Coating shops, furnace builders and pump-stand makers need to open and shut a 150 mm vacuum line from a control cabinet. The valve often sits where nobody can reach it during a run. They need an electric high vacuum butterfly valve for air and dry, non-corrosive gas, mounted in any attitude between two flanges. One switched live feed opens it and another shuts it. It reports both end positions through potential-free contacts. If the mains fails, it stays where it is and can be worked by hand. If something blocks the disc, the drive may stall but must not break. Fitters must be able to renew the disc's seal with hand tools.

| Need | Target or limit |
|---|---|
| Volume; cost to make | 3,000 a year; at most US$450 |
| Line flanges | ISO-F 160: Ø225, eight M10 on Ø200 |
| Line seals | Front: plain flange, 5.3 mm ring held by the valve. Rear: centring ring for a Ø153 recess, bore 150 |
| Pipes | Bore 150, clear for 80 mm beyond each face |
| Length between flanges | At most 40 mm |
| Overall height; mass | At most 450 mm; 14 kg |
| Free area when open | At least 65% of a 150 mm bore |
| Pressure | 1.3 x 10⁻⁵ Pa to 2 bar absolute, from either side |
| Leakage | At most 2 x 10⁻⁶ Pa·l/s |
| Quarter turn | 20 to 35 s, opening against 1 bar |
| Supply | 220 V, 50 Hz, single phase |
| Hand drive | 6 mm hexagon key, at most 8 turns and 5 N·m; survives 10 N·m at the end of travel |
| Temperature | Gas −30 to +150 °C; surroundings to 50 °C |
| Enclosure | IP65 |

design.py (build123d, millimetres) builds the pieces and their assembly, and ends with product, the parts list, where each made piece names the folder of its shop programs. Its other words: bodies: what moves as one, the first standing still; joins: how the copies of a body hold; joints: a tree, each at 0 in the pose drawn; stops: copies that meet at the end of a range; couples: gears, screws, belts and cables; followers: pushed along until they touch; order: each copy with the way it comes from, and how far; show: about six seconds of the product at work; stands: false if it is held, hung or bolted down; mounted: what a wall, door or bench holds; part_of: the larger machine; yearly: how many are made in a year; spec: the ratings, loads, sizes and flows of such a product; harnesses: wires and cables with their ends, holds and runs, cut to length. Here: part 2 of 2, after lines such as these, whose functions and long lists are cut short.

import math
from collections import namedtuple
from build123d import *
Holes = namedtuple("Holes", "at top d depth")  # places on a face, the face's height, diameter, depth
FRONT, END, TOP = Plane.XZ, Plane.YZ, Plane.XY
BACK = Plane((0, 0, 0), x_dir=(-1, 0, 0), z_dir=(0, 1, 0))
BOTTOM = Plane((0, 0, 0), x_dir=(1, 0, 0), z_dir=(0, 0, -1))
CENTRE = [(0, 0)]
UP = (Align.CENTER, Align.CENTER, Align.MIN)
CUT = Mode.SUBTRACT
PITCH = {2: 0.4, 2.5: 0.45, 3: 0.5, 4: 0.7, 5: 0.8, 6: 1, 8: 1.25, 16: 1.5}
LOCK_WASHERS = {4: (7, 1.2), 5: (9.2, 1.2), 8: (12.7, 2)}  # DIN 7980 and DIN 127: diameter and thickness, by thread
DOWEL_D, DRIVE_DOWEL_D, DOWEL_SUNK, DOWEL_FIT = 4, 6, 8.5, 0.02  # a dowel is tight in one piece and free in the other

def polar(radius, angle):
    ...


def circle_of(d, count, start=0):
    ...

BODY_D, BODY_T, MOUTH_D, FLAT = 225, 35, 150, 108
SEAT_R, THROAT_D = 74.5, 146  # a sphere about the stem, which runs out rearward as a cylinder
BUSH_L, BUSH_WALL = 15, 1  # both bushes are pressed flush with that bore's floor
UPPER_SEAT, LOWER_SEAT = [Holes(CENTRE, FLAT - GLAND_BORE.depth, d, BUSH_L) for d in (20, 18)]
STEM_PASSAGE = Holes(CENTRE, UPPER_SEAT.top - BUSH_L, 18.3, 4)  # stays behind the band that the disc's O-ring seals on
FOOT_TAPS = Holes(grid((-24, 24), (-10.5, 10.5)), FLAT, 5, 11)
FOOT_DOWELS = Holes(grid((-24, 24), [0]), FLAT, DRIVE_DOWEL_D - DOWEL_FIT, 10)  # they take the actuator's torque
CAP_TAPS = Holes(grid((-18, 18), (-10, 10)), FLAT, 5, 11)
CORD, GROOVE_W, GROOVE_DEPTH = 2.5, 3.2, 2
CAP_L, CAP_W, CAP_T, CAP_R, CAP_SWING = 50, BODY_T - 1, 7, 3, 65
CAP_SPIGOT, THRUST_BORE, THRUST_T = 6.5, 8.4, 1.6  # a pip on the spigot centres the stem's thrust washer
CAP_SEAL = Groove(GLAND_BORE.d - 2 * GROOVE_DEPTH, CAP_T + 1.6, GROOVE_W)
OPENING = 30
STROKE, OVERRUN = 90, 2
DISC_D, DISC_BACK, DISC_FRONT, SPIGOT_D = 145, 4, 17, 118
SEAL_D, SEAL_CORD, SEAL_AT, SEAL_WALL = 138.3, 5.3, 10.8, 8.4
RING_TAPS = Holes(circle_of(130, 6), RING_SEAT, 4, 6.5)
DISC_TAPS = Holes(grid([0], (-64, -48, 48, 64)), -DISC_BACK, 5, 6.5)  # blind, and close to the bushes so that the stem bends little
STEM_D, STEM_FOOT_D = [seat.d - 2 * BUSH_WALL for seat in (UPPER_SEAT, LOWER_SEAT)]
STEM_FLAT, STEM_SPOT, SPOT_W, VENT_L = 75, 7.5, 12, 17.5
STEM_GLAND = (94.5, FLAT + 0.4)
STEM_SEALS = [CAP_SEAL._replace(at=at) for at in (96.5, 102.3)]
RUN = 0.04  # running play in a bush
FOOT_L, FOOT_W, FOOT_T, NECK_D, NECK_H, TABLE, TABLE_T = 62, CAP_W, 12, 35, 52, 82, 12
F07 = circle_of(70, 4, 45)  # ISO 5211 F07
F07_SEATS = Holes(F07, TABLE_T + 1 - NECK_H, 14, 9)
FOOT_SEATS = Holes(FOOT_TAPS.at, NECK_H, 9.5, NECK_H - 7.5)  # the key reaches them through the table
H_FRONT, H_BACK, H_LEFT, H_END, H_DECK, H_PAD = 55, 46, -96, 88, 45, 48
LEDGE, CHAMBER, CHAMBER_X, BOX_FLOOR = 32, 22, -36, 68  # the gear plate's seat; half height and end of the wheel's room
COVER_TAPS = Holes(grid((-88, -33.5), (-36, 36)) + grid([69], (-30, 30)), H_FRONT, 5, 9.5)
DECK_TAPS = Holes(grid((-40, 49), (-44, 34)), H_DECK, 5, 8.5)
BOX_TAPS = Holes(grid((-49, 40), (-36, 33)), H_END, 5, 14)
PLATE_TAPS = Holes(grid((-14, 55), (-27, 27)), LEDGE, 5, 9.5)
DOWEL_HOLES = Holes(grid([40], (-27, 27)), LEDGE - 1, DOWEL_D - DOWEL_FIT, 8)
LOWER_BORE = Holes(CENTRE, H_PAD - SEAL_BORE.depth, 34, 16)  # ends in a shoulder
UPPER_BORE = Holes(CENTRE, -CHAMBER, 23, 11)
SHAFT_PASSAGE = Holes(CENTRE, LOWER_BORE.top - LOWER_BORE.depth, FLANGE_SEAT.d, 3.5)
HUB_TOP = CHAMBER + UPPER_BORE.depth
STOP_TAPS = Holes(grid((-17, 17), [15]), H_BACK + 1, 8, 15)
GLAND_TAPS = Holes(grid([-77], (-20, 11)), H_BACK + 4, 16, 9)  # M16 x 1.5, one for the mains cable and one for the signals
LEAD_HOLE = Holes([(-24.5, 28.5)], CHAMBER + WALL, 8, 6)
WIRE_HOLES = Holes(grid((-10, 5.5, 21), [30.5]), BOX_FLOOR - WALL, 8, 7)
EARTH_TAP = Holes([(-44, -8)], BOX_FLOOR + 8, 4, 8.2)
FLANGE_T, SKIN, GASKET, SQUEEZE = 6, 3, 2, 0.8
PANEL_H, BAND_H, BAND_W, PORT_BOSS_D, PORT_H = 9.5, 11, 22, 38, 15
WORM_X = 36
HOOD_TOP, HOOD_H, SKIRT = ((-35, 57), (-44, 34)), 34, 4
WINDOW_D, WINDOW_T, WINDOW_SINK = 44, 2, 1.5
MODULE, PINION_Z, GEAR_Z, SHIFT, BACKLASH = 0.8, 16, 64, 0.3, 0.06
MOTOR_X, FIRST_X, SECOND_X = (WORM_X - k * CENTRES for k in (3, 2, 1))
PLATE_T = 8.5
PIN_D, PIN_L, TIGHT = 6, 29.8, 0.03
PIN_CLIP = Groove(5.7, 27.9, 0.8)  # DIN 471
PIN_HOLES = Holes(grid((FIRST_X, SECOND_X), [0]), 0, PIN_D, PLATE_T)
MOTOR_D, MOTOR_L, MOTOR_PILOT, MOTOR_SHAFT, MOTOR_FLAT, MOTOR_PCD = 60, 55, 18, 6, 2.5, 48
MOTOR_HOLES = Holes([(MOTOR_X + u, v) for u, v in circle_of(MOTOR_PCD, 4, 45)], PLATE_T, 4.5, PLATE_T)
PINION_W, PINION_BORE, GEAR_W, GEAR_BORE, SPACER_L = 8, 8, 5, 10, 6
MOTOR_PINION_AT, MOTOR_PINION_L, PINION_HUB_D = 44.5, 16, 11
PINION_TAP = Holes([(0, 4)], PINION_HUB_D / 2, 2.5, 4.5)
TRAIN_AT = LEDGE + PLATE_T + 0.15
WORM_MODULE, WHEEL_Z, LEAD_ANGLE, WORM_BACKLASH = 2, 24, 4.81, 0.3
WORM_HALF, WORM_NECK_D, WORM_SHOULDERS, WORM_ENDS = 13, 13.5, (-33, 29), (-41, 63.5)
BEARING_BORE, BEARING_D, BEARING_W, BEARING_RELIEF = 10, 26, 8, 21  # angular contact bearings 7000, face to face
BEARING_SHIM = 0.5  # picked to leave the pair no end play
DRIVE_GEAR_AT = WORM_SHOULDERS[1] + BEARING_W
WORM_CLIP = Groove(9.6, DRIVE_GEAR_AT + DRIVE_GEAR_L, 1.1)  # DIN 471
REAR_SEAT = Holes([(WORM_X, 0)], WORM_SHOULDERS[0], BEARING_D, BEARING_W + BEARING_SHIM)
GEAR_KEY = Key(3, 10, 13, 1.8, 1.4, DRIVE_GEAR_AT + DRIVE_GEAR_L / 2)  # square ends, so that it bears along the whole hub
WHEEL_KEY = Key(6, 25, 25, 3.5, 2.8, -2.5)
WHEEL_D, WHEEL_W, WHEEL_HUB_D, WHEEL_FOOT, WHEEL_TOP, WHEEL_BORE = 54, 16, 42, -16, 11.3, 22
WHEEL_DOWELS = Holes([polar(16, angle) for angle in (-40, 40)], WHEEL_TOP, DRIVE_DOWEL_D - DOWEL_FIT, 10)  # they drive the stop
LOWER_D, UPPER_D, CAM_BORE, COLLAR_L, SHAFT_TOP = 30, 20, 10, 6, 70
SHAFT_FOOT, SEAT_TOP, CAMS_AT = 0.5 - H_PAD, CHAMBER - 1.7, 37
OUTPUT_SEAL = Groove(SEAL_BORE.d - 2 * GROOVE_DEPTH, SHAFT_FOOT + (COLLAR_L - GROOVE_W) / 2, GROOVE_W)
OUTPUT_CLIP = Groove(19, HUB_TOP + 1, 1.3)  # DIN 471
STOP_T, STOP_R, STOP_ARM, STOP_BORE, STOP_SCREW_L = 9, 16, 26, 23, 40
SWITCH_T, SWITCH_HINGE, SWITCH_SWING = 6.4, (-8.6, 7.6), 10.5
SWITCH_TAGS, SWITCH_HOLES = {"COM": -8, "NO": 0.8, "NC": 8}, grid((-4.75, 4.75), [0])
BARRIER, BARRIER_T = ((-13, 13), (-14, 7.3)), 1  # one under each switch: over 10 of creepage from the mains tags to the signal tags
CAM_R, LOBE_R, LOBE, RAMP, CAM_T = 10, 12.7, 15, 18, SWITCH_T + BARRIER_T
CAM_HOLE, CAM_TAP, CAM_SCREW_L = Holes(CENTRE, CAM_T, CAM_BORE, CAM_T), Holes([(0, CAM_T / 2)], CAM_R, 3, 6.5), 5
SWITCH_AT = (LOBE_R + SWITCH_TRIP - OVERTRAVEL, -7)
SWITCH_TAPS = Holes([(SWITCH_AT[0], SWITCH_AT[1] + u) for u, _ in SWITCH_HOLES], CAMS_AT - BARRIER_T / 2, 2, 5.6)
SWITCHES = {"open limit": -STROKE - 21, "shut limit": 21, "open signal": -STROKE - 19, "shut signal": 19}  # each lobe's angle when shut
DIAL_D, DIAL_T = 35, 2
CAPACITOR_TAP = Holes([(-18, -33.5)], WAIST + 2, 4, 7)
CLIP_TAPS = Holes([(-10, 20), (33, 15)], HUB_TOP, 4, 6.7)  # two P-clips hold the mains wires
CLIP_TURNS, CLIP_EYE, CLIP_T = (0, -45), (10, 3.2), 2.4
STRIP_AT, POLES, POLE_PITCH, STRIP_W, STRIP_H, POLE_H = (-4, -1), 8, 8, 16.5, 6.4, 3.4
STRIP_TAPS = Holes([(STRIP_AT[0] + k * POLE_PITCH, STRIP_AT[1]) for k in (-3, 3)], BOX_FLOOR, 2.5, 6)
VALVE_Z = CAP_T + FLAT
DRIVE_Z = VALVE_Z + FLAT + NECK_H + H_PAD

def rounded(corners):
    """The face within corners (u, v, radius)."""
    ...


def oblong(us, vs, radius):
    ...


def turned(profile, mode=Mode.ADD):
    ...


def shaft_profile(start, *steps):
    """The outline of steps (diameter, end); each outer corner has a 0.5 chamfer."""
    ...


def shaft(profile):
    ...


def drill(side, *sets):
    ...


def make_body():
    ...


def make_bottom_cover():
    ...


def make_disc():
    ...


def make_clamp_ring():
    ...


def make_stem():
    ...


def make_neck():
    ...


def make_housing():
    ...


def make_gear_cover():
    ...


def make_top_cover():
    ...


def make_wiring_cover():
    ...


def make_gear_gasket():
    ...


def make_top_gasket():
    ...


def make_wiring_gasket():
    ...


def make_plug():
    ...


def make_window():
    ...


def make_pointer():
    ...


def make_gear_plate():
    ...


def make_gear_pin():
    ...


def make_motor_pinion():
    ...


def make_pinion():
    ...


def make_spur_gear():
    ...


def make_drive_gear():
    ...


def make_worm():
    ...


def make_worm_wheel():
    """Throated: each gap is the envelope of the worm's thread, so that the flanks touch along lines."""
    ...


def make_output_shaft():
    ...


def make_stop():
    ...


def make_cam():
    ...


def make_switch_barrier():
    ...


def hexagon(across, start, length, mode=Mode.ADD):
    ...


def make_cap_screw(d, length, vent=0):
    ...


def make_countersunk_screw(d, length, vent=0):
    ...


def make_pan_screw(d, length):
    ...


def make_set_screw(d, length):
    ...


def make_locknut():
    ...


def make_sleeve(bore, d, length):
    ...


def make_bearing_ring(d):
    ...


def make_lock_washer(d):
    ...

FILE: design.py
def make_wire_bush():
    with BuildPart() as bush:
        turned([(3, -7.4), (3.8, -7.4), (4.4, -5.8), (4.4, -5.4), (3.95, -5.4), (3.95, 0), (3, 0)])
        with Locations((0, 0, -7)):  # leaves two barbed fingers
            Box(5, 9, 10, mode=CUT)
        add(make_sleeve(6, 9, 1))
    return bush.part


def make_upper_bush():
    with BuildPart() as bush:
        turned([(UPPER_D / 2, -10), (UPPER_BORE.d / 2, -10), (UPPER_BORE.d / 2, 0), (15, 0), (15, 1.5), (UPPER_D / 2 + 0.8, 1.5), (UPPER_D / 2, 0.7)])
    return bush.part


def make_dowel(d):
    with BuildPart() as dowel:
        shaft(shaft_profile(0, (d, 16)))
    return dowel.part


def make_o_ring(bore, cord):
    with BuildPart() as ring:
        Torus((bore + cord) / 2, cord / 2)
    return ring.part


def make_key(key):
    with BuildPart() as bar:
        with BuildSketch():
            (Rectangle if key.length < key.seat else SlotOverall)(key.length, key.w)
        extrude(amount=key.w)
        chamfer(bar.faces().filter_by(Axis.Z).edges(), key.w / 20)
    return bar.part


def make_circlip(seat, thick, back, lug):
    with BuildPart() as clip:
        with BuildSketch():
            with Locations((0, 0.2 * back)):
                Circle(seat / 2 + 0.8 * back)
            Rectangle(2.8 * lug, seat / 2 + lug, align=(Align.CENTER, Align.MAX))
            Circle(seat / 2 + lug, mode=Mode.INTERSECT)
            Circle(seat / 2, mode=CUT)
            Rectangle(0.8 * lug, seat, align=(Align.CENTER, Align.MAX), mode=CUT)
        extrude(amount=thick)
    return clip.part


def make_motor():
    with BuildPart() as motor:
        shaft(shaft_profile(-MOTOR_L, (MOTOR_D, 0), (MOTOR_PILOT - 0.04, 3)))
        drill(TOP, Holes(CENTRE, 3, MOTOR_SHAFT + 0.06, MOTOR_L - 2), Holes(circle_of(MOTOR_PCD, 4, 45), 0, 4, 10))
    return motor.part


def make_motor_shaft():
    end = MOTOR_PINION_AT + MOTOR_PINION_L - LEDGE
    with BuildPart() as rotor:
        shaft(shaft_profile(5.1 - MOTOR_L, (MOTOR_SHAFT - 0.02, end)))
        with Locations((MOTOR_FLAT + 2, 0, end - 18)):
            Box(4, MOTOR_SHAFT, 18, align=UP, mode=CUT)
    return rotor.part


def make_capacitor():
    with BuildPart() as capacitor:
        with Locations((24.5, 0)):
            Box(37, 23, 13, align=UP)
        fillet(capacitor.edges().filter_by(Axis.X), 1)
        extrude(oblong((-5, 12), (-6, 6), 4), 2.5)
        Hole(2.15)
        with Locations((45, -4, 6.5), (45, 4, 6.5)):
            Box(4, 2.8, 0.5)
    return capacitor.part


def make_switch():
    with BuildPart() as case:
        extrude(oblong((-9.9, 9.9), (-2.9, 7.3), 0.4), SWITCH_T)
        drill(TOP, Holes(SWITCH_HOLES, SWITCH_T, 2.35, SWITCH_T))
        with Locations((*SWITCH_HINGE, SWITCH_T / 2)):
            Cylinder(0.65, 3.8, mode=CUT)
        with Locations(*[(x, -6.1, SWITCH_T / 2) for x in SWITCH_TAGS.values()]):
            Box(0.5, 6.4, 3.2)
    return case.part


def make_switch_lever():
    with BuildPart() as lever, Locations(Location((*SWITCH_HINGE, SWITCH_T / 2), 12.5)):
        Cylinder(0.6, 3.6)
        with Locations((8, 0)):
            Box(16, 0.3, 3.6)
        with Locations((16, 1.7)):
            Box(2, 3.7, 3.6)
        with Locations((16, 3.4)):
            Cylinder(2.4, 3)
    return lever.part


def make_terminal_strip():
    with BuildPart() as strip:
        Box(POLES * POLE_PITCH - 3, 5.1, 2.5, align=UP)
        with GridLocations(POLE_PITCH, 1, POLES, 1):
            Box(POLE_PITCH - 1, STRIP_W, STRIP_H, align=UP)
            with Locations((0, 0, POLE_H)):
                Cylinder(1.4, STRIP_W, rotation=(90, 0, 0), mode=CUT)
        with Locations((0, 0, STRIP_H)), GridLocations(POLE_PITCH, 8.4, POLES, 2):
            Cylinder(3.05, 6.6, align=UP)
            with Locations((0, 0, 5.1)):  # the clamp screws' slotted heads
                Cylinder(2.25, 2, align=UP, mode=CUT)
                Box(4, 0.8, 1.8, mode=CUT)
        with GridLocations(POLE_PITCH, 1, POLES - 1, 1):
            Cylinder(1.35, 13, align=UP, mode=CUT)
    return strip.part


def make_cable_clip():
    reach, height = CLIP_EYE
    with BuildPart() as clip:
        extrude(rounded([(-5, -5, 4), (5, -5, 4), (5, reach, 0), (-5, reach, 0)]), CLIP_T)
        with Locations(END), Locations(CLIP_EYE):
            Cylinder(height, 10)
            Cylinder(height - CLIP_T / 2, 10, mode=CUT)
        Hole(2.2)
    return clip.part


def make_gland():
    with BuildPart() as gland:
        turned([(0, -8), (8, -8), (8, 0), (7.6, 0), (7.6, 5.5), (10.6, 5.5), (10.6, 19), (7.6, 25), (0, 25)])
        hexagon(19, 0, 3.5)
        Hole(4)
    return gland.part


# Places
VALVE, DRIVE = Pos(0, 0, VALVE_Z), Pos(0, 0, DRIVE_Z)
NECK = Pos(0, 0, VALVE_Z + FLAT)
STEM, OUTPUT = VALVE * Rot(0, 0, OPENING), DRIVE * Rot(0, 0, OPENING)
DISC = STEM * FRONT.location
KEYED = DRIVE * Rot(0, 0, OPENING - STROKE / 2 - 90)  # the stop points forward at half stroke
HALF_TOOTH = Rot(0, 0, 180 / PINION_Z)
CLIPS = [DRIVE * Location((*p, CLIP_TAPS.top), turn) for p, turn in zip(CLIP_TAPS.at, CLIP_TURNS)]


def on(side, height, place=(0, 0), frame=DRIVE):
    return frame * side.location * Pos(*place, height)


def switch_place(level):
    return on(TOP, SWITCH_TAPS.top + BARRIER_T + level * CAM_T, SWITCH_AT) * Rot(0, 0, 90)


def cam_place(level, lobe):
    return OUTPUT * Location((0, 0, CAMS_AT + level * CAM_T), lobe)


def over_washer(seat, d):
    return seat * Pos(0, 0, LOCK_WASHERS[d][1])


def axle(x, depth=0):
    return on(FRONT, depth, (x, 0))


if __name__ == "__main__":
    stem_ring, stack_top = make_o_ring(CAP_SEAL.d, CORD), SWITCH_TAPS.top + len(SWITCHES) * CAM_T
    ring_screw, disc_screw, bottom_screw = make_countersunk_screw(4, 8, 1), make_cap_screw(5, 18, 1.2), make_countersunk_screw(5, 16)
    cap_screw, bolt, drive_dowel, wave_washer = make_cap_screw(5, 16), make_cap_screw(8, 20), make_dowel(DRIVE_DOWEL_D), make_sleeve(4.3, 9, 0.5)
    cover_screw, small_screw, motor_screw = make_pan_screw(5, 16), make_pan_screw(4, 8), make_countersunk_screw(4, 16)
    inner_ring, outer_ring = make_bearing_ring(BEARING_BORE), make_bearing_ring(BEARING_D)
    pinion, spur_gear, gear_pin, spacer = make_pinion(), make_spur_gear(), make_gear_pin(), make_sleeve(PIN_D, 10, SPACER_L)
    cam, switch, lever, wire_bush = make_cam(), make_switch(), make_switch_lever(), make_wire_bush()
    clusters = [axle(FIRST_X, TRAIN_AT + SPACER_L), axle(SECOND_X, TRAIN_AT)]
    bearings = [axle(WORM_X, WORM_ENDS[0]), axle(WORM_X, DRIVE_GEAR_AT) * Rot(180, 0, 0)]
    cams = [cam_place(level, lobe) for level, lobe in enumerate(SWITCHES.values())]
    gear_cover, top_cover = on(FRONT, H_FRONT + SQUEEZE * GASKET), on(TOP, H_DECK + SQUEEZE * GASKET)
    wiring_cover = on(END, H_END + SQUEEZE * GASKET)
    cover_seats = [cover * Pos(*p, FLANGE_T) for cover, taps in ((gear_cover, COVER_TAPS), (top_cover, DECK_TAPS), (wiring_cover, BOX_TAPS)) for p in taps.at]
    disc_seats, bolt_seats = [on(BACK, STEM_SPOT, p, STEM) for p in DISC_TAPS.at], [on(BOTTOM, F07_SEATS.top - F07_SEATS.depth, p, NECK) for p in F07]
    earth_seat, bedded = on(END, EARTH_TAP.top + 0.8, *EARTH_TAP.at), (SQUEEZE - 1) / 2
    assembly = Compound(children=[
        VALVE * make_body(),  # Body-1
        on(TOP, STEM_PASSAGE.top, frame=VALVE) * make_sleeve(STEM_D, UPPER_SEAT.d, BUSH_L),  # Stem bush-1
        on(BOTTOM, STEM_PASSAGE.top, frame=VALVE) * make_sleeve(STEM_FOOT_D, LOWER_SEAT.d, BUSH_L),  # Stem foot bush-1
        STEM * make_stem(),  # Stem-1
        *[on(TOP, seal.at + seal.w / 2, frame=VALVE) * stem_ring for seal in STEM_SEALS],  # Stem O-ring
        on(TOP, STEM_GLAND[1], frame=VALVE) * make_sleeve(STEM_D + 0.1, 25, 1),  # Stem shim-1
        DISC * make_disc(),  # Disc-1
        DISC * Pos(0, 0, SEAL_AT) * make_o_ring(SEAL_D, SEAL_CORD),  # Disc O-ring-1
        DISC * make_clamp_ring(),  # Clamp ring-1
        *[on(TOP, DISC_FRONT, p, DISC) * ring_screw for p in RING_TAPS.at],  # Ring screw
        *[seat * make_lock_washer(5) for seat in disc_seats],  # Disc washer
        *[over_washer(seat, 5) * disc_screw for seat in disc_seats],  # Disc screw
        Pos(0, 0, CAP_T + CAP_SPIGOT) * make_sleeve(THRUST_BORE, STEM_FOOT_D, THRUST_T),  # Thrust washer-1
        Pos(0, 0, 0) * make_bottom_cover(),  # Bottom cover-1
        Pos(0, 0, CAP_SEAL.at + CAP_SEAL.w / 2) * stem_ring,  # Cover O-ring-1
        *[on(BOTTOM, VALVE_Z, p, VALVE) * bottom_screw for p in CAP_TAPS.at],  # Bottom screw
        *[on(TOP, -DOWEL_SUNK, p, NECK) * drive_dowel for p in FOOT_DOWELS.at],  # Foot dowel
        NECK * make_neck(),  # Neck-1
        *[on(TOP, NECK_H - FOOT_SEATS.depth, p, NECK) * cap_screw for p in FOOT_TAPS.at],  # Foot screw
        *[seat * make_lock_washer(8) for seat in bolt_seats],  # Spring washer
        *[over_washer(seat, 8) * bolt for seat in bolt_seats],  # Actuator bolt
        DRIVE * make_housing(),  # Housing-1
        on(BOTTOM, SHAFT_PASSAGE.top) * make_sleeve(LOWER_D, LOWER_BORE.d, 15),  # Lower bush-1
        on(BOTTOM, -CHAMBER) * make_upper_bush(),  # Upper bush-1
        KEYED * make_output_shaft(),  # Output shaft-1
        on(TOP, SHAFT_FOOT + COLLAR_L / 2) * make_o_ring(OUTPUT_SEAL.d, CORD),  # Output O-ring-1
        on(END, WHEEL_BORE / 2 - WHEEL_KEY.sunk, (0, WHEEL_KEY.at), KEYED) * Rot(0, 0, 90) * make_key(WHEEL_KEY),  # Wheel key-1
        KEYED * make_worm_wheel(),  # Worm wheel-1
        *[on(TOP, WHEEL_TOP - DOWEL_SUNK, p, KEYED) * drive_dowel for p in WHEEL_DOWELS.at],  # Stop dowel
        on(TOP, WHEEL_TOP, frame=KEYED) * make_stop(),  # Stop-1
        on(TOP, HUB_TOP) * make_sleeve(UPPER_D + 0.06, 28, 1),  # Shim-1
        on(TOP, OUTPUT_CLIP.at + 0.05) * make_circlip(OUTPUT_CLIP.d, 1.2, 2.6, 4),  # Output circlip-1
        *[on(BACK, STOP_R + STOP_SCREW_L, p) * make_set_screw(STOP_TAPS.d, STOP_SCREW_L) for p in STOP_TAPS.at],  # Stop screw
        *[on(BACK, STOP_TAPS.top, p) * make_locknut() for p in STOP_TAPS.at],  # Locknut
        axle(WORM_X, WORM_ENDS[0] - BEARING_SHIM) * make_sleeve(19, BEARING_D - 0.1, BEARING_SHIM),  # Bearing shim-1
        axle(WORM_X) * make_worm(),  # Worm-1
        *[place * inner_ring for place in bearings],  # Bearing inner ring
        *[place * outer_ring for place in bearings],  # Bearing outer ring
        on(FRONT, LEDGE) * make_gear_plate(),  # Gear plate-1
        *[on(FRONT, LEDGE - DOWEL_SUNK, p) * make_dowel(DOWEL_D) for p in DOWEL_HOLES.at],  # Dowel
        *[on(FRONT, LEDGE + PLATE_T, p) * cap_screw for p in PLATE_TAPS.at],  # Plate screw
        axle(MOTOR_X, LEDGE) * make_motor(),  # Motor-1
        axle(MOTOR_X, LEDGE) * HALF_TOOTH * make_motor_shaft(),  # Motor shaft-1
        *[on(FRONT, LEDGE + PLATE_T, p) * motor_screw for p in MOTOR_HOLES.at],  # Motor screw
        axle(MOTOR_X, MOTOR_PINION_AT) * HALF_TOOTH * make_motor_pinion(),  # Motor pinion-1
        on(END, MOTOR_FLAT + 3, *PINION_TAP.at, axle(MOTOR_X, MOTOR_PINION_AT) * HALF_TOOTH) * make_set_screw(PINION_TAP.d, 3),  # Pinion set screw-1
        *[on(FRONT, LEDGE, p) * gear_pin for p in PIN_HOLES.at],  # Gear pin
        *[place * HALF_TOOTH * pinion for place in clusters],  # Pinion
        *[place * Pos(0, 0, 1.5) * make_sleeve(PIN_D, PINION_BORE, 10) for place in clusters],  # Pinion bush
        *[place * Pos(0, 0, PINION_W) * spur_gear for place in clusters],  # Spur gear
        axle(FIRST_X, LEDGE + PLATE_T) * spacer,  # Spacer-1
        axle(SECOND_X, LEDGE + PIN_CLIP.at - SPACER_L) * spacer,  # Spacer-2
        *[on(FRONT, LEDGE + PIN_CLIP.at, p) * make_circlip(PIN_CLIP.d, 0.7, 1.3, 2.7) for p in PIN_HOLES.at],  # Pin circlip
        on(END, GEAR_BORE / 2 - GEAR_KEY.sunk, (0, GEAR_KEY.at), axle(WORM_X)) * Rot(0, 0, 90) * make_key(GEAR_KEY),  # Gear key-1
        axle(WORM_X, DRIVE_GEAR_AT) * make_drive_gear(),  # Drive gear-1
        axle(WORM_X, WORM_CLIP.at) * make_circlip(WORM_CLIP.d, 1, 1.8, 3.3),  # Worm circlip-1
        *[place * cam for place in cams],  # Cam
        *[on(BACK, (CAM_BORE - RUN) / 2 + CAM_SCREW_L, *CAM_TAP.at, place) * make_set_screw(CAM_TAP.d, CAM_SCREW_L) for place in cams],  # Cam set screw
        *[switch_place(level) * Pos(0, 0, -BARRIER_T) * make_switch_barrier() for level in range(4)],  # Switch barrier
        *[switch_place(level) * switch for level in range(4)],  # Microswitch
        *[switch_place(level) * lever for level in range(4)],  # Microswitch lever
        *[on(TOP, stack_top, p) * make_sleeve(2.2, 5, 0.5) for p in SWITCH_TAPS.at],  # Switch washer
        *[on(TOP, stack_top + 0.5, p) * make_cap_screw(2, 35) for p in SWITCH_TAPS.at],  # Switch screw
        on(TOP, SHAFT_TOP, frame=OUTPUT) * make_pointer(),  # Pointer-1
        on(TOP, SHAFT_TOP + DIAL_T) * wave_washer,  # Wave washer-1
        on(TOP, SHAFT_TOP + DIAL_T + 0.5) * small_screw,  # Pointer screw-1
        on(TOP, CAPACITOR_TAP.top, *CAPACITOR_TAP.at) * make_capacitor(),  # Capacitor-1
        on(TOP, CAPACITOR_TAP.top + 2.5, *CAPACITOR_TAP.at) * wave_washer,  # Wave washer-2
        on(TOP, CAPACITOR_TAP.top + 3, *CAPACITOR_TAP.at) * small_screw,  # Capacitor screw-1
        *[place * make_cable_clip() for place in CLIPS],  # Cable clip
        *[place * Pos(0, 0, CLIP_T) * small_screw for place in CLIPS],  # Clip screw
        on(END, BOX_FLOOR, STRIP_AT) * make_terminal_strip(),  # Terminal strip-1
        *[on(END, BOX_FLOOR + STRIP_H, p) * make_pan_screw(2.5, 12) for p in STRIP_TAPS.at],  # Strip screw
        on(END, EARTH_TAP.top, *EARTH_TAP.at) * make_sleeve(4.3, 9, 0.8),  # Earth washer-1
        earth_seat * make_lock_washer(4),  # Earth lock washer-1
        over_washer(earth_seat, 4) * small_screw,  # Earth screw-1
        on(TOP, LEAD_HOLE.top, *LEAD_HOLE.at) * wire_bush,  # Wire bush-1
        *[on(END, WIRE_HOLES.top, p) * wire_bush for p in WIRE_HOLES.at],  # Wire bush
        *[on(BACK, GLAND_TAPS.top + bedded, p) * make_sleeve(GLAND_TAPS.d, 20, 1) for p in GLAND_TAPS.at],  # Gland seal
        *[on(BACK, GLAND_TAPS.top + SQUEEZE, p) * make_gland() for p in GLAND_TAPS.at],  # Cable gland
        on(FRONT, H_FRONT + bedded * GASKET) * make_gear_gasket(),  # Gear gasket-1
        gear_cover * make_gear_cover(),  # Gear cover-1
        gear_cover * Pos(WORM_X, 0, PORT_H) * make_plug(),  # Plug-1
        on(TOP, H_DECK + bedded * GASKET) * make_top_gasket(),  # Top gasket-1
        top_cover * make_top_cover(),  # Top cover-1
        top_cover * Pos(0, 0, HOOD_H - WINDOW_SINK) * make_window(),  # Window-1
        on(END, H_END + bedded * GASKET) * make_wiring_gasket(),  # Wiring gasket-1
        wiring_cover * make_wiring_cover(),  # Wiring cover-1
        *[seat * make_lock_washer(5) for seat in cover_seats],  # Cover washer
        *[over_washer(seat, 5) * cover_screw for seat in cover_seats],  # Cover screw
    ])


def made(name, material, finish, **more):
    return {name: {"folder": name.lower().replace(" ", "_"), "material": material, "finish": finish, **more}}


def bought(name, sold_as, material=None, finish="stainless steel", **more):
    return {name: {"bought": sold_as, "finish": finish, **({"material": material} if material else {}), **more}}


def copies(name, last, first=1):
    return [f"{name}-{k}" for k in range(first, last + 1)]


def put(names, way, travel, **more):
    return {"put": [names] if isinstance(names, str) else names, "from": list(way), "travel": travel, **more}


def group(name, first, *steps):
    return {"group": name, "steps": [{"put": [first] if isinstance(first, str) else first}, *steps]}


def inside(x, y, z):
    return [x, y, DRIVE_Z + z]


ABOVE, BELOW, AHEAD, BEHIND, RIGHT, LEFT = (0, 0, 1), (0, 0, -1), (0, -1, 0), (0, 1, 0), (1, 0, 0), (-1, 0, 0)
DISC_FACE, DISC_REAR = (*polar(1, OPENING - 90), 0), (*polar(1, OPENING + 90), 0)
STAINLESS, DIE_CAST, GREY, GEAR_STEEL = "stainless steel 304", "aluminium A380", "#c4c7c0 paint", "alloy steel 42CrMo4"
LINED = "steel strip with sintered bronze and PTFE lining"
MOTOR = "reversible capacitor motor 220 V 10 W, six poles, 800 rpm, d 60, with thermal switch"
BEARING = "angular contact bearing 7000, 10 x 26 x 8, 30 deg"
SWITCH = "changeover microswitch 20 x 10 x 6.4 with roller lever and solder tags, 5 A 250 V"
IN_VACUUM = ["Body-1", "Disc-1", "Clamp ring-1", "Stem-1", "Bottom cover-1"]
DISC_FASTENERS = copies("Ring screw", 6) + copies("Disc screw", 4) + copies("Disc washer", 4)
STEM_BUSHES = ["Stem bush-1", "Stem foot bush-1"]
RATIO = (GEAR_Z / PINION_Z) ** 3 * WHEEL_Z
SHUT, OPEN = -OPENING, STROKE - OPENING
TAG_X, POLE_X, POLE_Z = SWITCH_AT[0] + 9.3, BOX_FLOOR + POLE_H, STRIP_AT[1] + STRIP_W / 2


def switch_end(level, contact):
    z = CAMS_AT + (level + 0.5) * CAM_T
    pins = {tag: inside(TAG_X, SWITCH_AT[1] + SWITCH_TAGS[tag], z) for tag in ("COM", contact)}
    return {"on": f"Microswitch-{level + 1}", "by": "solder", "at": [sum(c) / 2 for c in zip(*pins.values())], "out": RIGHT, "pins": pins}


def strip_end(*poles):
    pins = {str(k): inside(POLE_X, STRIP_AT[0] + (4.5 - k) * POLE_PITCH, POLE_Z) for k in poles}
    return {"on": "Terminal strip-1", "by": "ferrule", "at": [sum(c) / len(c) for c in zip(*pins.values())], "out": ABOVE, "pins": pins}


def wire_hole(k):
    return inside(WIRE_HOLES.top - 3, *WIRE_HOLES.at[k])


def sleeved(*via):
    return {"via": list(via), "cover": "sleeve"}


def clip_hold(k):
    return {"by": f"Cable clip-{k}", "at": (CLIPS[k - 1] * Pos(0, *CLIP_EYE)).position, "along": Plane(CLIPS[k - 1]).x_dir, "after": f"Clip screw-{k}"}


def contact_pair(level, net, pole, colour, length):
    """The two wires of a dry contact, sleeved against the mains wires."""
    y = STRIP_AT[0] + (4 - pole) * POLE_PITCH
    return {"name": net, "after": "Cable gland-1", "ends": {"switch": switch_end(level, "NO"), "strip": strip_end(pole, pole + 1)},
            "runs": [sleeved("switch", length, wire_hole(3 - level), inside(75, y, 23), "strip")],
            "wires": [[f"{net} {tag}", f"switch.{tag}", f"strip.{pole + k}", f"AWG22 {colour}", 1] for k, tag in enumerate(("NO", "COM"))]}


# Terminals: 1 neutral, 2 open, 3 shut, 4 and 5 dry contact open, 6 and 7 dry contact shut, 8 earth
# The feeds are fused at 1 A in the control cabinet; the motor has its own thermal switch; wires are hooked through the tags before soldering
MOTOR_PLUG = {"by": "Micro-Fit 3", "at": inside(15, 30, 38), "row": ABOVE}
HARNESSES = [
    {"name": "Motor leads", "after": "@gear plate",  # threaded through their bush first, and drawn up as the motor goes in
     "ends": {"motor": {"on": "Motor-1", "by": "lead", "at": inside(MOTOR_X - 14, MOTOR_L - LEDGE, 0), "out": BEHIND, "row": ABOVE, "pitch": 2},
              "plug": {**MOTOR_PLUG, "out": LEFT, "mates": "Motor circuit.plug", "fitted_in_place": True}},
     "holds": {"clip": clip_hold(1)},
     "runs": [sleeved("motor", 95, inside(MOTOR_X, 36, 0), inside(-32, 31, 6), inside(*LEAD_HOLE.at[0], CHAMBER), "clip", 18, "plug")],
     "wires": [[net, f"motor.{k}", f"plug.{k}", f"AWG22 {colour}", 0.15] for k, (net, colour) in enumerate((("N", "blue"), ("U", "red"), ("V", "white")), 1)]},
    {"name": "Motor circuit", "after": "Cable gland-1",
     "ends": {"strip": strip_end(1, 2, 3), "open": switch_end(0, "NC"), "shut": switch_end(1, "NC"),
              "plug": {**MOTOR_PLUG, "out": RIGHT, "mates": "Motor leads.plug"},
              "capacitor": {"on": "Capacitor-1", "by": "solder", "at": inside(29, -33.5, 45.5), "out": RIGHT, "row": BEHIND, "pitch": 8}},
     "holds": {"clip": clip_hold(2), "fork": {"at": inside(49, 10, 39), "along": BEHIND}},
     "runs": [sleeved("plug", 21, "clip", 17, "fork"), ["fork", 25, "open"], ["fork", 27, "shut"],
              sleeved("fork", 60, inside(52, -15, 43), "capacitor"), ["fork", 47, wire_hole(2), "strip"]],
     "wires": [["N", "strip.1", "plug.1", "AWG22 blue", 0.15],
               ["L open", "strip.2", "open.COM", "AWG22 brown", 0.15], ["L shut", "strip.3", "shut.COM", "AWG22 black", 0.15],
               ["U", "open.NC", "plug.2", "AWG22 red", 0.15], ["V", "shut.NC", "plug.3", "AWG22 white", 0.15],
               ["U", "open.NC", "capacitor.1", "AWG22 red", 0.1], ["V", "shut.NC", "capacitor.2", "AWG22 white", 0.1]]},
    contact_pair(2, "Open signal", 4, "orange", 75),
    contact_pair(3, "Shut signal", 6, "violet", 80),
    {"name": "Earth", "after": "Cable gland-1",  # the ring goes on with the earth screw and lifts its washers by its thickness
     "ends": {"strip": strip_end(8), "stud": {"on": "Earth screw-1", "by": "ring M4", "at": inside(EARTH_TAP.top, *EARTH_TAP.at[0]), "out": ABOVE, "row": RIGHT}},
     "runs": [["strip", 37, inside(76, -37, 22), "stud"]],
     "wires": [["PE", "strip.8", "stud.1", "0.75 mm2 green-yellow"]]},
]

product = {
    "name": "Electric high vacuum butterfly valve DN150",
    "yearly": 3000,
    "pieces": {
        **made("Body", STAINLESS, "stainless steel"),
        **made("Bottom cover", STAINLESS, "stainless steel"),
        **made("Disc", STAINLESS, "stainless steel"),
        **made("Clamp ring", STAINLESS, "stainless steel"),
        **made("Stem", "stainless steel 17-4PH", "stainless steel"),
        **made("Neck", STAINLESS, "stainless steel"),
        **made("Housing", DIE_CAST, GREY, threads=[
            {"male": False, "d": 8, "pitch": PITCH[8], "from": [x, STOP_TAPS.top, z], "to": [x, -REAR_SEAT.top, z]} for x, z in STOP_TAPS.at]),
        **made("Gear cover", DIE_CAST, GREY),
        **made("Top cover", DIE_CAST, GREY),
        **made("Wiring cover", DIE_CAST, GREY),
        **made("Gear gasket", "rubber NBR", "grey rubber"),
        **made("Top gasket", "rubber NBR", "black rubber"),
        **made("Wiring gasket", "rubber NBR", "black rubber"),
        **made("Plug", "rubber NBR", "black rubber"),
        **made("Window", "PC", "clear"),
        **made("Pointer", "ABS V0", "dark grey plastic"),
        **made("Cam", DIE_CAST, "aluminium"),
        **made("Switch barrier", "PC V0", "white plastic"),
        **made("Gear plate", "aluminium 6061-T6", "aluminium"),
        **made("Gear pin", GEAR_STEEL, "steel"),
        **made("Motor pinion", GEAR_STEEL, "steel"),
        **made("Pinion", GEAR_STEEL, "steel"),
        **made("Spur gear", GEAR_STEEL, "steel"),
        **made("Drive gear", GEAR_STEEL, "steel"),
        **made("Worm", "case-hardening steel 16MnCr5", "steel"),
        **made("Worm wheel", "bronze CuAl10", "bronze"),
        **made("Output shaft", GEAR_STEEL, "blackened steel"),
        **made("Stop", "structural steel S355", "steel"),
        **bought("Stem bush", "wrapped composite bush 18 x 20 x 15, stainless backed", "stainless " + LINED),
        **bought("Stem foot bush", "wrapped composite bush 16 x 18 x 15, stainless backed", "stainless " + LINED),
        **bought("Lower bush", "wrapped composite bush 30 x 34 x 15", LINED, "tin-plated steel"),
        **bought("Upper bush", "flanged composite bush 20 x 23 x 11.5, flange 30", LINED, "tin-plated steel"),
        **bought("Pinion bush", "wrapped composite bush 6 x 8 x 10", LINED, "tin-plated steel"),
        **bought("Spacer", "sintered bronze bush 6 x 10 x 6", "sintered bronze", "bronze"),
        **bought("Thrust washer", "ptfe washer M8, 8.4 x 16 x 1.6", "ptfe", "white plastic"),
        **bought("Shim", "shim ring 20 x 28 x 1, steel, DIN 988", "steel", "steel"),
        **bought("Stem shim", "shim ring 18 x 25 x 1, steel, DIN 988", "steel", "steel"),
        **bought("Bearing shim", "shim ring 19 x 26 x 0.5, steel, DIN 988", "steel", "steel"),
        **bought("Bearing inner ring", BEARING, "bearing steel 100Cr6", "steel"),
        **bought("Bearing outer ring", BEARING, "bearing steel 100Cr6", "steel"),
        **bought("Disc O-ring", "ORING 136x5.3 FKM, low-temperature grade for -30 to +150 C, greased with PFPE", "rubber FKM", "black rubber"),
        **bought("Stem O-ring", "ORING 18x2.5 FKM, low-temperature grade for -30 to +150 C", "rubber FKM", "black rubber"),
        **bought("Cover O-ring", "ORING 18x2.5 FKM, low-temperature grade for -30 to +150 C", "rubber FKM", "black rubber"),
        **bought("Output O-ring", "ORING 31x2.5 NBR", "rubber NBR", "black rubber"),
        **bought("Ring screw", "ISO10642 M4x8 A2 stainless, vented"),
        **bought("Disc screw", "ISO4762 M5x18 A2 stainless, vented"),
        **bought("Bottom screw", "ISO10642 M5x16 A2 stainless"),
        **bought("Foot screw", "ISO4762 M5x16 A2 stainless, thread lock"),
        **bought("Plate screw", "ISO4762 M5x16 A2 stainless, thread lock"),
        **bought("Actuator bolt", "ISO4762 M8x20 A2 stainless"),
        **bought("Spring washer", "spring lock washer M8, DIN 7980, square section, 8.1 x 12.7 x 2", "stainless steel"),
        **bought("Disc washer", "spring lock washer M5, DIN 127 B, 5.1 x 9.2 x 1.2", "stainless steel"),
        **bought("Cover washer", "spring lock washer M5, DIN 127 B, 5.1 x 9.2 x 1.2", "stainless steel"),  # on bare seats, which earth the covers
        **bought("Earth lock washer", "spring lock washer M4, DIN 7980, square section, 4.1 x 7 x 1.2", "stainless steel"),
        **bought("Wave washer", "DIN137 M4"),
        **bought("Switch washer", "DIN137 M2"),
        **bought("Cover screw", "ISO7045 M5x16 A2 stainless"),
        **bought("Motor screw", "ISO10642 M4x16, thread lock"),
        **bought("Pointer screw", "ISO7045 M4x8"),
        **bought("Capacitor screw", "ISO7045 M4x8"),
        **bought("Earth screw", "ISO7045 M4x8"),
        **bought("Earth washer", "ISO7089 M4"),
        **bought("Switch screw", "ISO4762 M2x35"),
        **bought("Clip screw", "ISO7045 M4x8, thread lock"),
        **bought("Strip screw", "ISO7045 M2.5x12 nylon", "pa6", "white plastic"),  # no metal stands between the live poles
        **bought("Pinion set screw", "ISO4026 M2.5x3, thread lock"),
        **bought("Cam set screw", "ISO4026 M3x5, thread lock"),
        **bought("Stop screw", "ISO4026 M8x40 A2 stainless, precoated with thread sealant"),
        **bought("Locknut", "ISO4032 M8 stainless"),
        **bought("Foot dowel", "ISO2338 6x16 stainless"),
        **bought("Stop dowel", "hardened dowel pin 6 m6 x 16, steel, ISO 8734", "hardened steel, 60 HRC", "ground steel"),
        **bought("Dowel", "ISO2338 4x16", finish="steel"),
        **bought("Wheel key", "parallel key DIN6885 A 6 x 6 x 25, steel C45", "steel C45", "steel"),
        **bought("Gear key", "square-ended parallel key DIN6885 B 3 x 3 x 10, steel C45", "steel C45", "steel"),
        **bought("Output circlip", "shaft circlip DIN 471 20 x 1.2, groove 19 x 1.3", "spring steel", "blackened steel", flexible=True),
        **bought("Worm circlip", "shaft circlip DIN 471 10 x 1, groove 9.6 x 1.1", "spring steel", "blackened steel", flexible=True),
        **bought("Pin circlip", "shaft circlip DIN 471 6 x 0.7, groove 5.7 x 0.8", "spring steel", "blackened steel", flexible=True),
        **bought("Motor", MOTOR, "steel shells with copper", "zinc steel", grams=730, threads=[
            {"male": False, "d": 4, "pitch": 0.7, "from": [*p, 0], "to": [*p, -10]} for p in circle_of(MOTOR_PCD, 4, 45)]),
        **bought("Motor shaft", MOTOR, "steel", "steel"),
        **bought("Capacitor", "motor run capacitor 1 uF 450 V, 37 x 23 x 13, tags at its end", "abs filled with film and resin", "black plastic", grams=16),
        **bought("Microswitch", SWITCH, "pbt", "black plastic", grams=1.6),
        **bought("Microswitch lever", SWITCH, "stainless steel 301", grams=0.25),
        **bought("Terminal strip", "terminal strip, 8 poles, 2.5 mm2, 450 V, 24 A", "pa6", "white plastic", grams=18),
        **bought("Wire bush", "nylon snap bush for an 8 mm hole, bore 6, panel to 5.4", "pa6", "white plastic"),
        **bought("Cable clip", "nylon P-clip for a 4 mm cable, band 10 x 1.2, hole 4.4", "pa6", "white plastic", flexible=True),
        **bought("Gland seal", "flat sealing ring for an M16 gland, 16 x 20 x 1", "rubber NBR", "black rubber"),
        **bought("Cable gland", "GLAND M16", "pa6", "black plastic"),
    },
    "bodies": {
        "frame": ["Body-1"],
        "rotor": ["Motor shaft-1", "Motor pinion-1", "Pinion set screw-1"],
        "first gear": ["Pinion-1", "Pinion bush-1", "Spur gear-1"],
        "second gear": ["Pinion-2", "Pinion bush-2", "Spur gear-2"],
        "worm": ["Worm-1", "Drive gear-1", "Gear key-1", "Worm circlip-1", *copies("Bearing inner ring", 2)],
        "disc": ["Output shaft-1", "Output O-ring-1", "Wheel key-1", "Worm wheel-1", "Stop-1", "Output circlip-1", *copies("Cam", 4),
                 *copies("Cam set screw", 4), "Pointer-1", "Wave washer-1", "Pointer screw-1", "Stem-1", *copies("Stem O-ring", 2), "Disc-1",
                 "Disc O-ring-1", "Clamp ring-1", *DISC_FASTENERS, *copies("Stop dowel", 2)],
        **{name: [f"Microswitch lever-{k}"] for k, name in enumerate(SWITCHES, 1)},
    },
    "joins": [
        *[[bush, "Body-1", "press"] for bush in STEM_BUSHES],  # wrapped bushes are sold oversize and drawn as fitted
        *[[bush, "Housing-1", "press"] for bush in ("Lower bush-1", "Upper bush-1", *copies("Dowel", 2))],
        *[[dowel, "Body-1", "press"] for dowel in copies("Foot dowel", 2)],
        *[[dowel, "Worm wheel-1", "press"] for dowel in copies("Stop dowel", 2)],
        *[[bush, "Housing-1", "snap"] for bush in copies("Wire bush", 4)],
        *[[pin, "Gear plate-1", "press"] for pin in copies("Gear pin", 2)],  # down to the anvil that the plate lies on
        *[[ring, "Worm-1", "press"] for ring in copies("Bearing inner ring", 2)],
        *[[f"{name}-{k}", f"Pinion-{k}", "press"] for name in ("Spur gear", "Pinion bush") for k in (1, 2)],
        ["Plug-1", "Gear cover-1", "snap"],
        ["Window-1", "Top cover-1", "glue"],  # bedded in silicone
    ],
    "joints": [
        {"name": "motor", "type": "hinge", "on": "frame", "moves": "rotor", "at": inside(MOTOR_X, -LEDGE, 0), "axis": AHEAD,
         "range": [-RATIO * (OPEN + OVERRUN), -RATIO * (SHUT - OVERRUN)]},
        *[{"name": name, "type": "hinge", "on": "frame", "moves": name, "at": inside(x, -TRAIN_AT, 0), "axis": AHEAD}
          for name, x in (("first gear", FIRST_X), ("second gear", SECOND_X), ("worm", WORM_X))],
        {"name": "valve", "type": "hinge", "on": "frame", "moves": "disc", "at": [0, 0, VALVE_Z], "axis": ABOVE, "range": [SHUT - OVERRUN, OPEN + OVERRUN]},
        *[{"name": name, "type": "hinge", "on": "frame", "moves": name, "at": (switch_place(level) * Pos(*SWITCH_HINGE, SWITCH_T / 2)).position,
           "axis": BELOW, "range": [0, SWITCH_SWING]} for level, name in enumerate(SWITCHES)],
    ],
    "couples": [
        {"follows": "first gear", "drive": "motor", "ratio": -PINION_Z / GEAR_Z, "between": ["Spur gear-1", "Motor pinion-1"]},
        {"follows": "second gear", "drive": "first gear", "ratio": -PINION_Z / GEAR_Z, "between": ["Spur gear-2", "Pinion-1"]},
        {"follows": "worm", "drive": "second gear", "ratio": -PINION_Z / GEAR_Z, "between": ["Drive gear-1", "Pinion-2"]},
        {"follows": "valve", "drive": "worm", "ratio": 1 / WHEEL_Z, "between": ["Worm wheel-1", "Worm-1"]},
    ],

    "followers": [{"joint": name, "between": [f"Microswitch lever-{k}", f"Cam-{k}"], "toward": -1} for k, name in enumerate(SWITCHES, 1)],
    "stops": [
        {"joint": "valve", "at": OPEN + OVERRUN, "between": ["Stop-1", "Stop screw-1"]},
        {"joint": "valve", "at": SHUT - OVERRUN, "between": ["Stop-1", "Stop screw-2"]},
    ],
    "order": [
        {"put": ["Body-1"]},
        put("Stem bush-1", ABOVE, 40),
        put("Stem foot bush-1", BELOW, 40),
        group("bottom cover", "Bottom cover-1", put("Cover O-ring-1", ABOVE, 10), put("Thrust washer-1", ABOVE, 10)),
        put("@bottom cover", BELOW, 20),
        put(copies("Bottom screw", 4), BELOW, 25),
        group("stem", "Stem-1", put("Stem O-ring-1", BELOW, 220), put("Stem O-ring-2", ABOVE, 90)),
        put("@stem", ABOVE, 230),
        group("disc", "Disc-1", put("Disc O-ring-1", DISC_FACE, 20), put("Clamp ring-1", DISC_FACE, 20), put(copies("Ring screw", 6), DISC_FACE, 20)),
        {"put": ["@disc"], "path": [[*polar(-6.5, OPENING), 0], [0, -90, 0]]},
        put(copies("Disc washer", 4), DISC_REAR, 40),
        put(copies("Disc screw", 4), DISC_REAR, 40),  # tightened only once the disc is shut and has centred itself
        put("Stem shim-1", ABOVE, 80),
        put(copies("Foot dowel", 2), ABOVE, 20),
        put("Neck-1", ABOVE, 80),
        put(copies("Foot screw", 4), ABOVE, 70),
        group("actuator", "Housing-1",
              put("Upper bush-1", BELOW, 90),
              put("Lower bush-1", BELOW, 40),
              put(copies("Dowel", 2), AHEAD, 40),
              put("Wire bush-1", ABOVE, 35),
              put(copies("Wire bush", 4, 2), RIGHT, 35),
              group("worm", "Worm-1", *[put([f"Bearing inner ring-{k}", f"Bearing outer ring-{k}"], way, 45) for k, way in ((1, BEHIND), (2, AHEAD))]),
              put("Bearing shim-1", AHEAD, 100),
              put("@worm", AHEAD, 100),
              group("wheel", "Worm wheel-1", put(copies("Stop dowel", 2), ABOVE, 20), put("Stop-1", ABOVE, 20)),
              {"put": ["@wheel"], "path": [[-6, 0, 0], [0, -90, 0]]},
              group("output", "Output shaft-1", put("Output O-ring-1", BELOW, 10), put("Wheel key-1", Plane(KEYED).x_dir, 15)),
              put("@output", BELOW, 125),
              put("Shim-1", ABOVE, 45),
              put("Output circlip-1", ABOVE, 45),
              group("motor", ["Motor-1", "Motor shaft-1"],
                    put("Motor pinion-1", AHEAD, 25),
                    put("Pinion set screw-1", Plane(axle(MOTOR_X) * HALF_TOOTH).x_dir, 10)),
              group("gear plate", "Gear plate-1", put(copies("Gear pin", 2), AHEAD, 20), put("@motor", BEHIND, 40), put(copies("Motor screw", 4), AHEAD, 25)),
              put("@gear plate", AHEAD, 100),
              put(copies("Plate screw", 4), AHEAD, 45),
              {"put": ["Gear key-1"], "path": [[2.5, 0, 0], [0, -40, 0]]},
              *[put(name, AHEAD, 35) for name in ("Drive gear-1", "Worm circlip-1", "Spacer-1")],
              group("second gear", "Pinion-2", put("Spur gear-2", AHEAD, 15), put("Pinion bush-2", BEHIND, 15)),
              put("@second gear", AHEAD, 35),
              put("Spacer-2", AHEAD, 20),
              group("first gear", "Pinion-1", put("Spur gear-1", AHEAD, 15), put("Pinion bush-1", BEHIND, 15)),
              put("@first gear", AHEAD, 35),
              put(copies("Pin circlip", 2), AHEAD, 15),
              put(copies("Stop screw", 2), BEHIND, 50),
              put(copies("Locknut", 2), BEHIND, 15),
              *[step for k, lobe in enumerate(SWITCHES.values(), 1)
                for step in (put(f"Cam-{k}", ABOVE, 40), put(f"Cam set screw-{k}", Plane(cam_place(0, lobe)).y_dir, 6))],
              *[put(name, ABOVE, 40) for k in range(1, 5) for name in (f"Switch barrier-{k}", [f"Microswitch-{k}", f"Microswitch lever-{k}"])],
              *[put(copies(name, 2), ABOVE, 45) for name in ("Switch washer", "Switch screw", "Cable clip", "Clip screw")],
              *[put(name, ABOVE, 30) for name in ("Pointer-1", "Wave washer-1", "Pointer screw-1", "Capacitor-1", "Wave washer-2", "Capacitor screw-1")],
              *[put(name, RIGHT, 35) for name in ("Terminal strip-1", copies("Strip screw", 2), "Earth washer-1", "Earth lock washer-1", "Earth screw-1")],
              *[put(copies(name, 2), BEHIND, 20) for name in ("Gland seal", "Cable gland")],
              *[put(name, AHEAD, 25) for name in ("Gear gasket-1", "Gear cover-1", copies("Cover washer", 6), copies("Cover screw", 6), "Plug-1")]),
        put("@actuator", ABOVE, 40),
        put(copies("Spring washer", 4), BELOW, 15),
        put(copies("Actuator bolt", 4), BELOW, 28),
        put("Top gasket-1", ABOVE, 40),
        group("top cover", "Top cover-1", put("Window-1", ABOVE, 10)),
        put("@top cover", ABOVE, 40),
        *[put(copies(name, 10, 7), ABOVE, 50) for name in ("Cover washer", "Cover screw")],
        *[put(name, RIGHT, 30) for name in ("Wiring gasket-1", "Wiring cover-1", copies("Cover washer", 14, 11), copies("Cover screw", 14, 11))],
    ],
    "show": [{"move": {"motor": -RATIO * angle}, "seconds": seconds, "steady": True} for angle, seconds in ((OPEN, 2), (SHUT, 3), (0, 1))],
    "harnesses": HARNESSES,
    "spec": {
        "size": [BODY_D, None, 404], "grams": 12200, "volts": 220, "watts": 30, "ip": 65,
        "mates": [["Body-1", "ISO-F160 flange", [0, BODY_T / 2, VALVE_Z], BEHIND], ["Body-1", "PCD 200"], ["Neck-1", "PCD 70"]],
        "vacuum": IN_VACUUM, "mbar": 1.3e-7, "bar": 2, "range_c": [-30, 150],
        "wetted": [*IN_VACUUM, "Disc O-ring-1", "Stem O-ring-1", "Cover O-ring-1", "Thrust washer-1", *STEM_BUSHES, *DISC_FASTENERS],
        "flows": [{"of": "air", "bar": 2, "in": [-40, 11, VALVE_Z], "out": [30, -15, VALVE_Z], "open": {"valve": OPEN}, "shut": {"valve": SHUT},
                   "bore": THROAT_D / 2 - DISC_FRONT}],
        "work": [{"drive": "motor", "by": "motor", "out": "valve", "travel": STROKE, "newtons": 50000, "rated": 120}],
        "loads": [*[{"on": "Disc-1", "newtons": 3600, "way": way} for way in (DISC_REAR, DISC_FACE)], {"joint": "valve", "newton_metres": 50}],
    },
    "stands": False,
    "mounted": ["Body-1"],
    "part_of": "vacuum line",
}
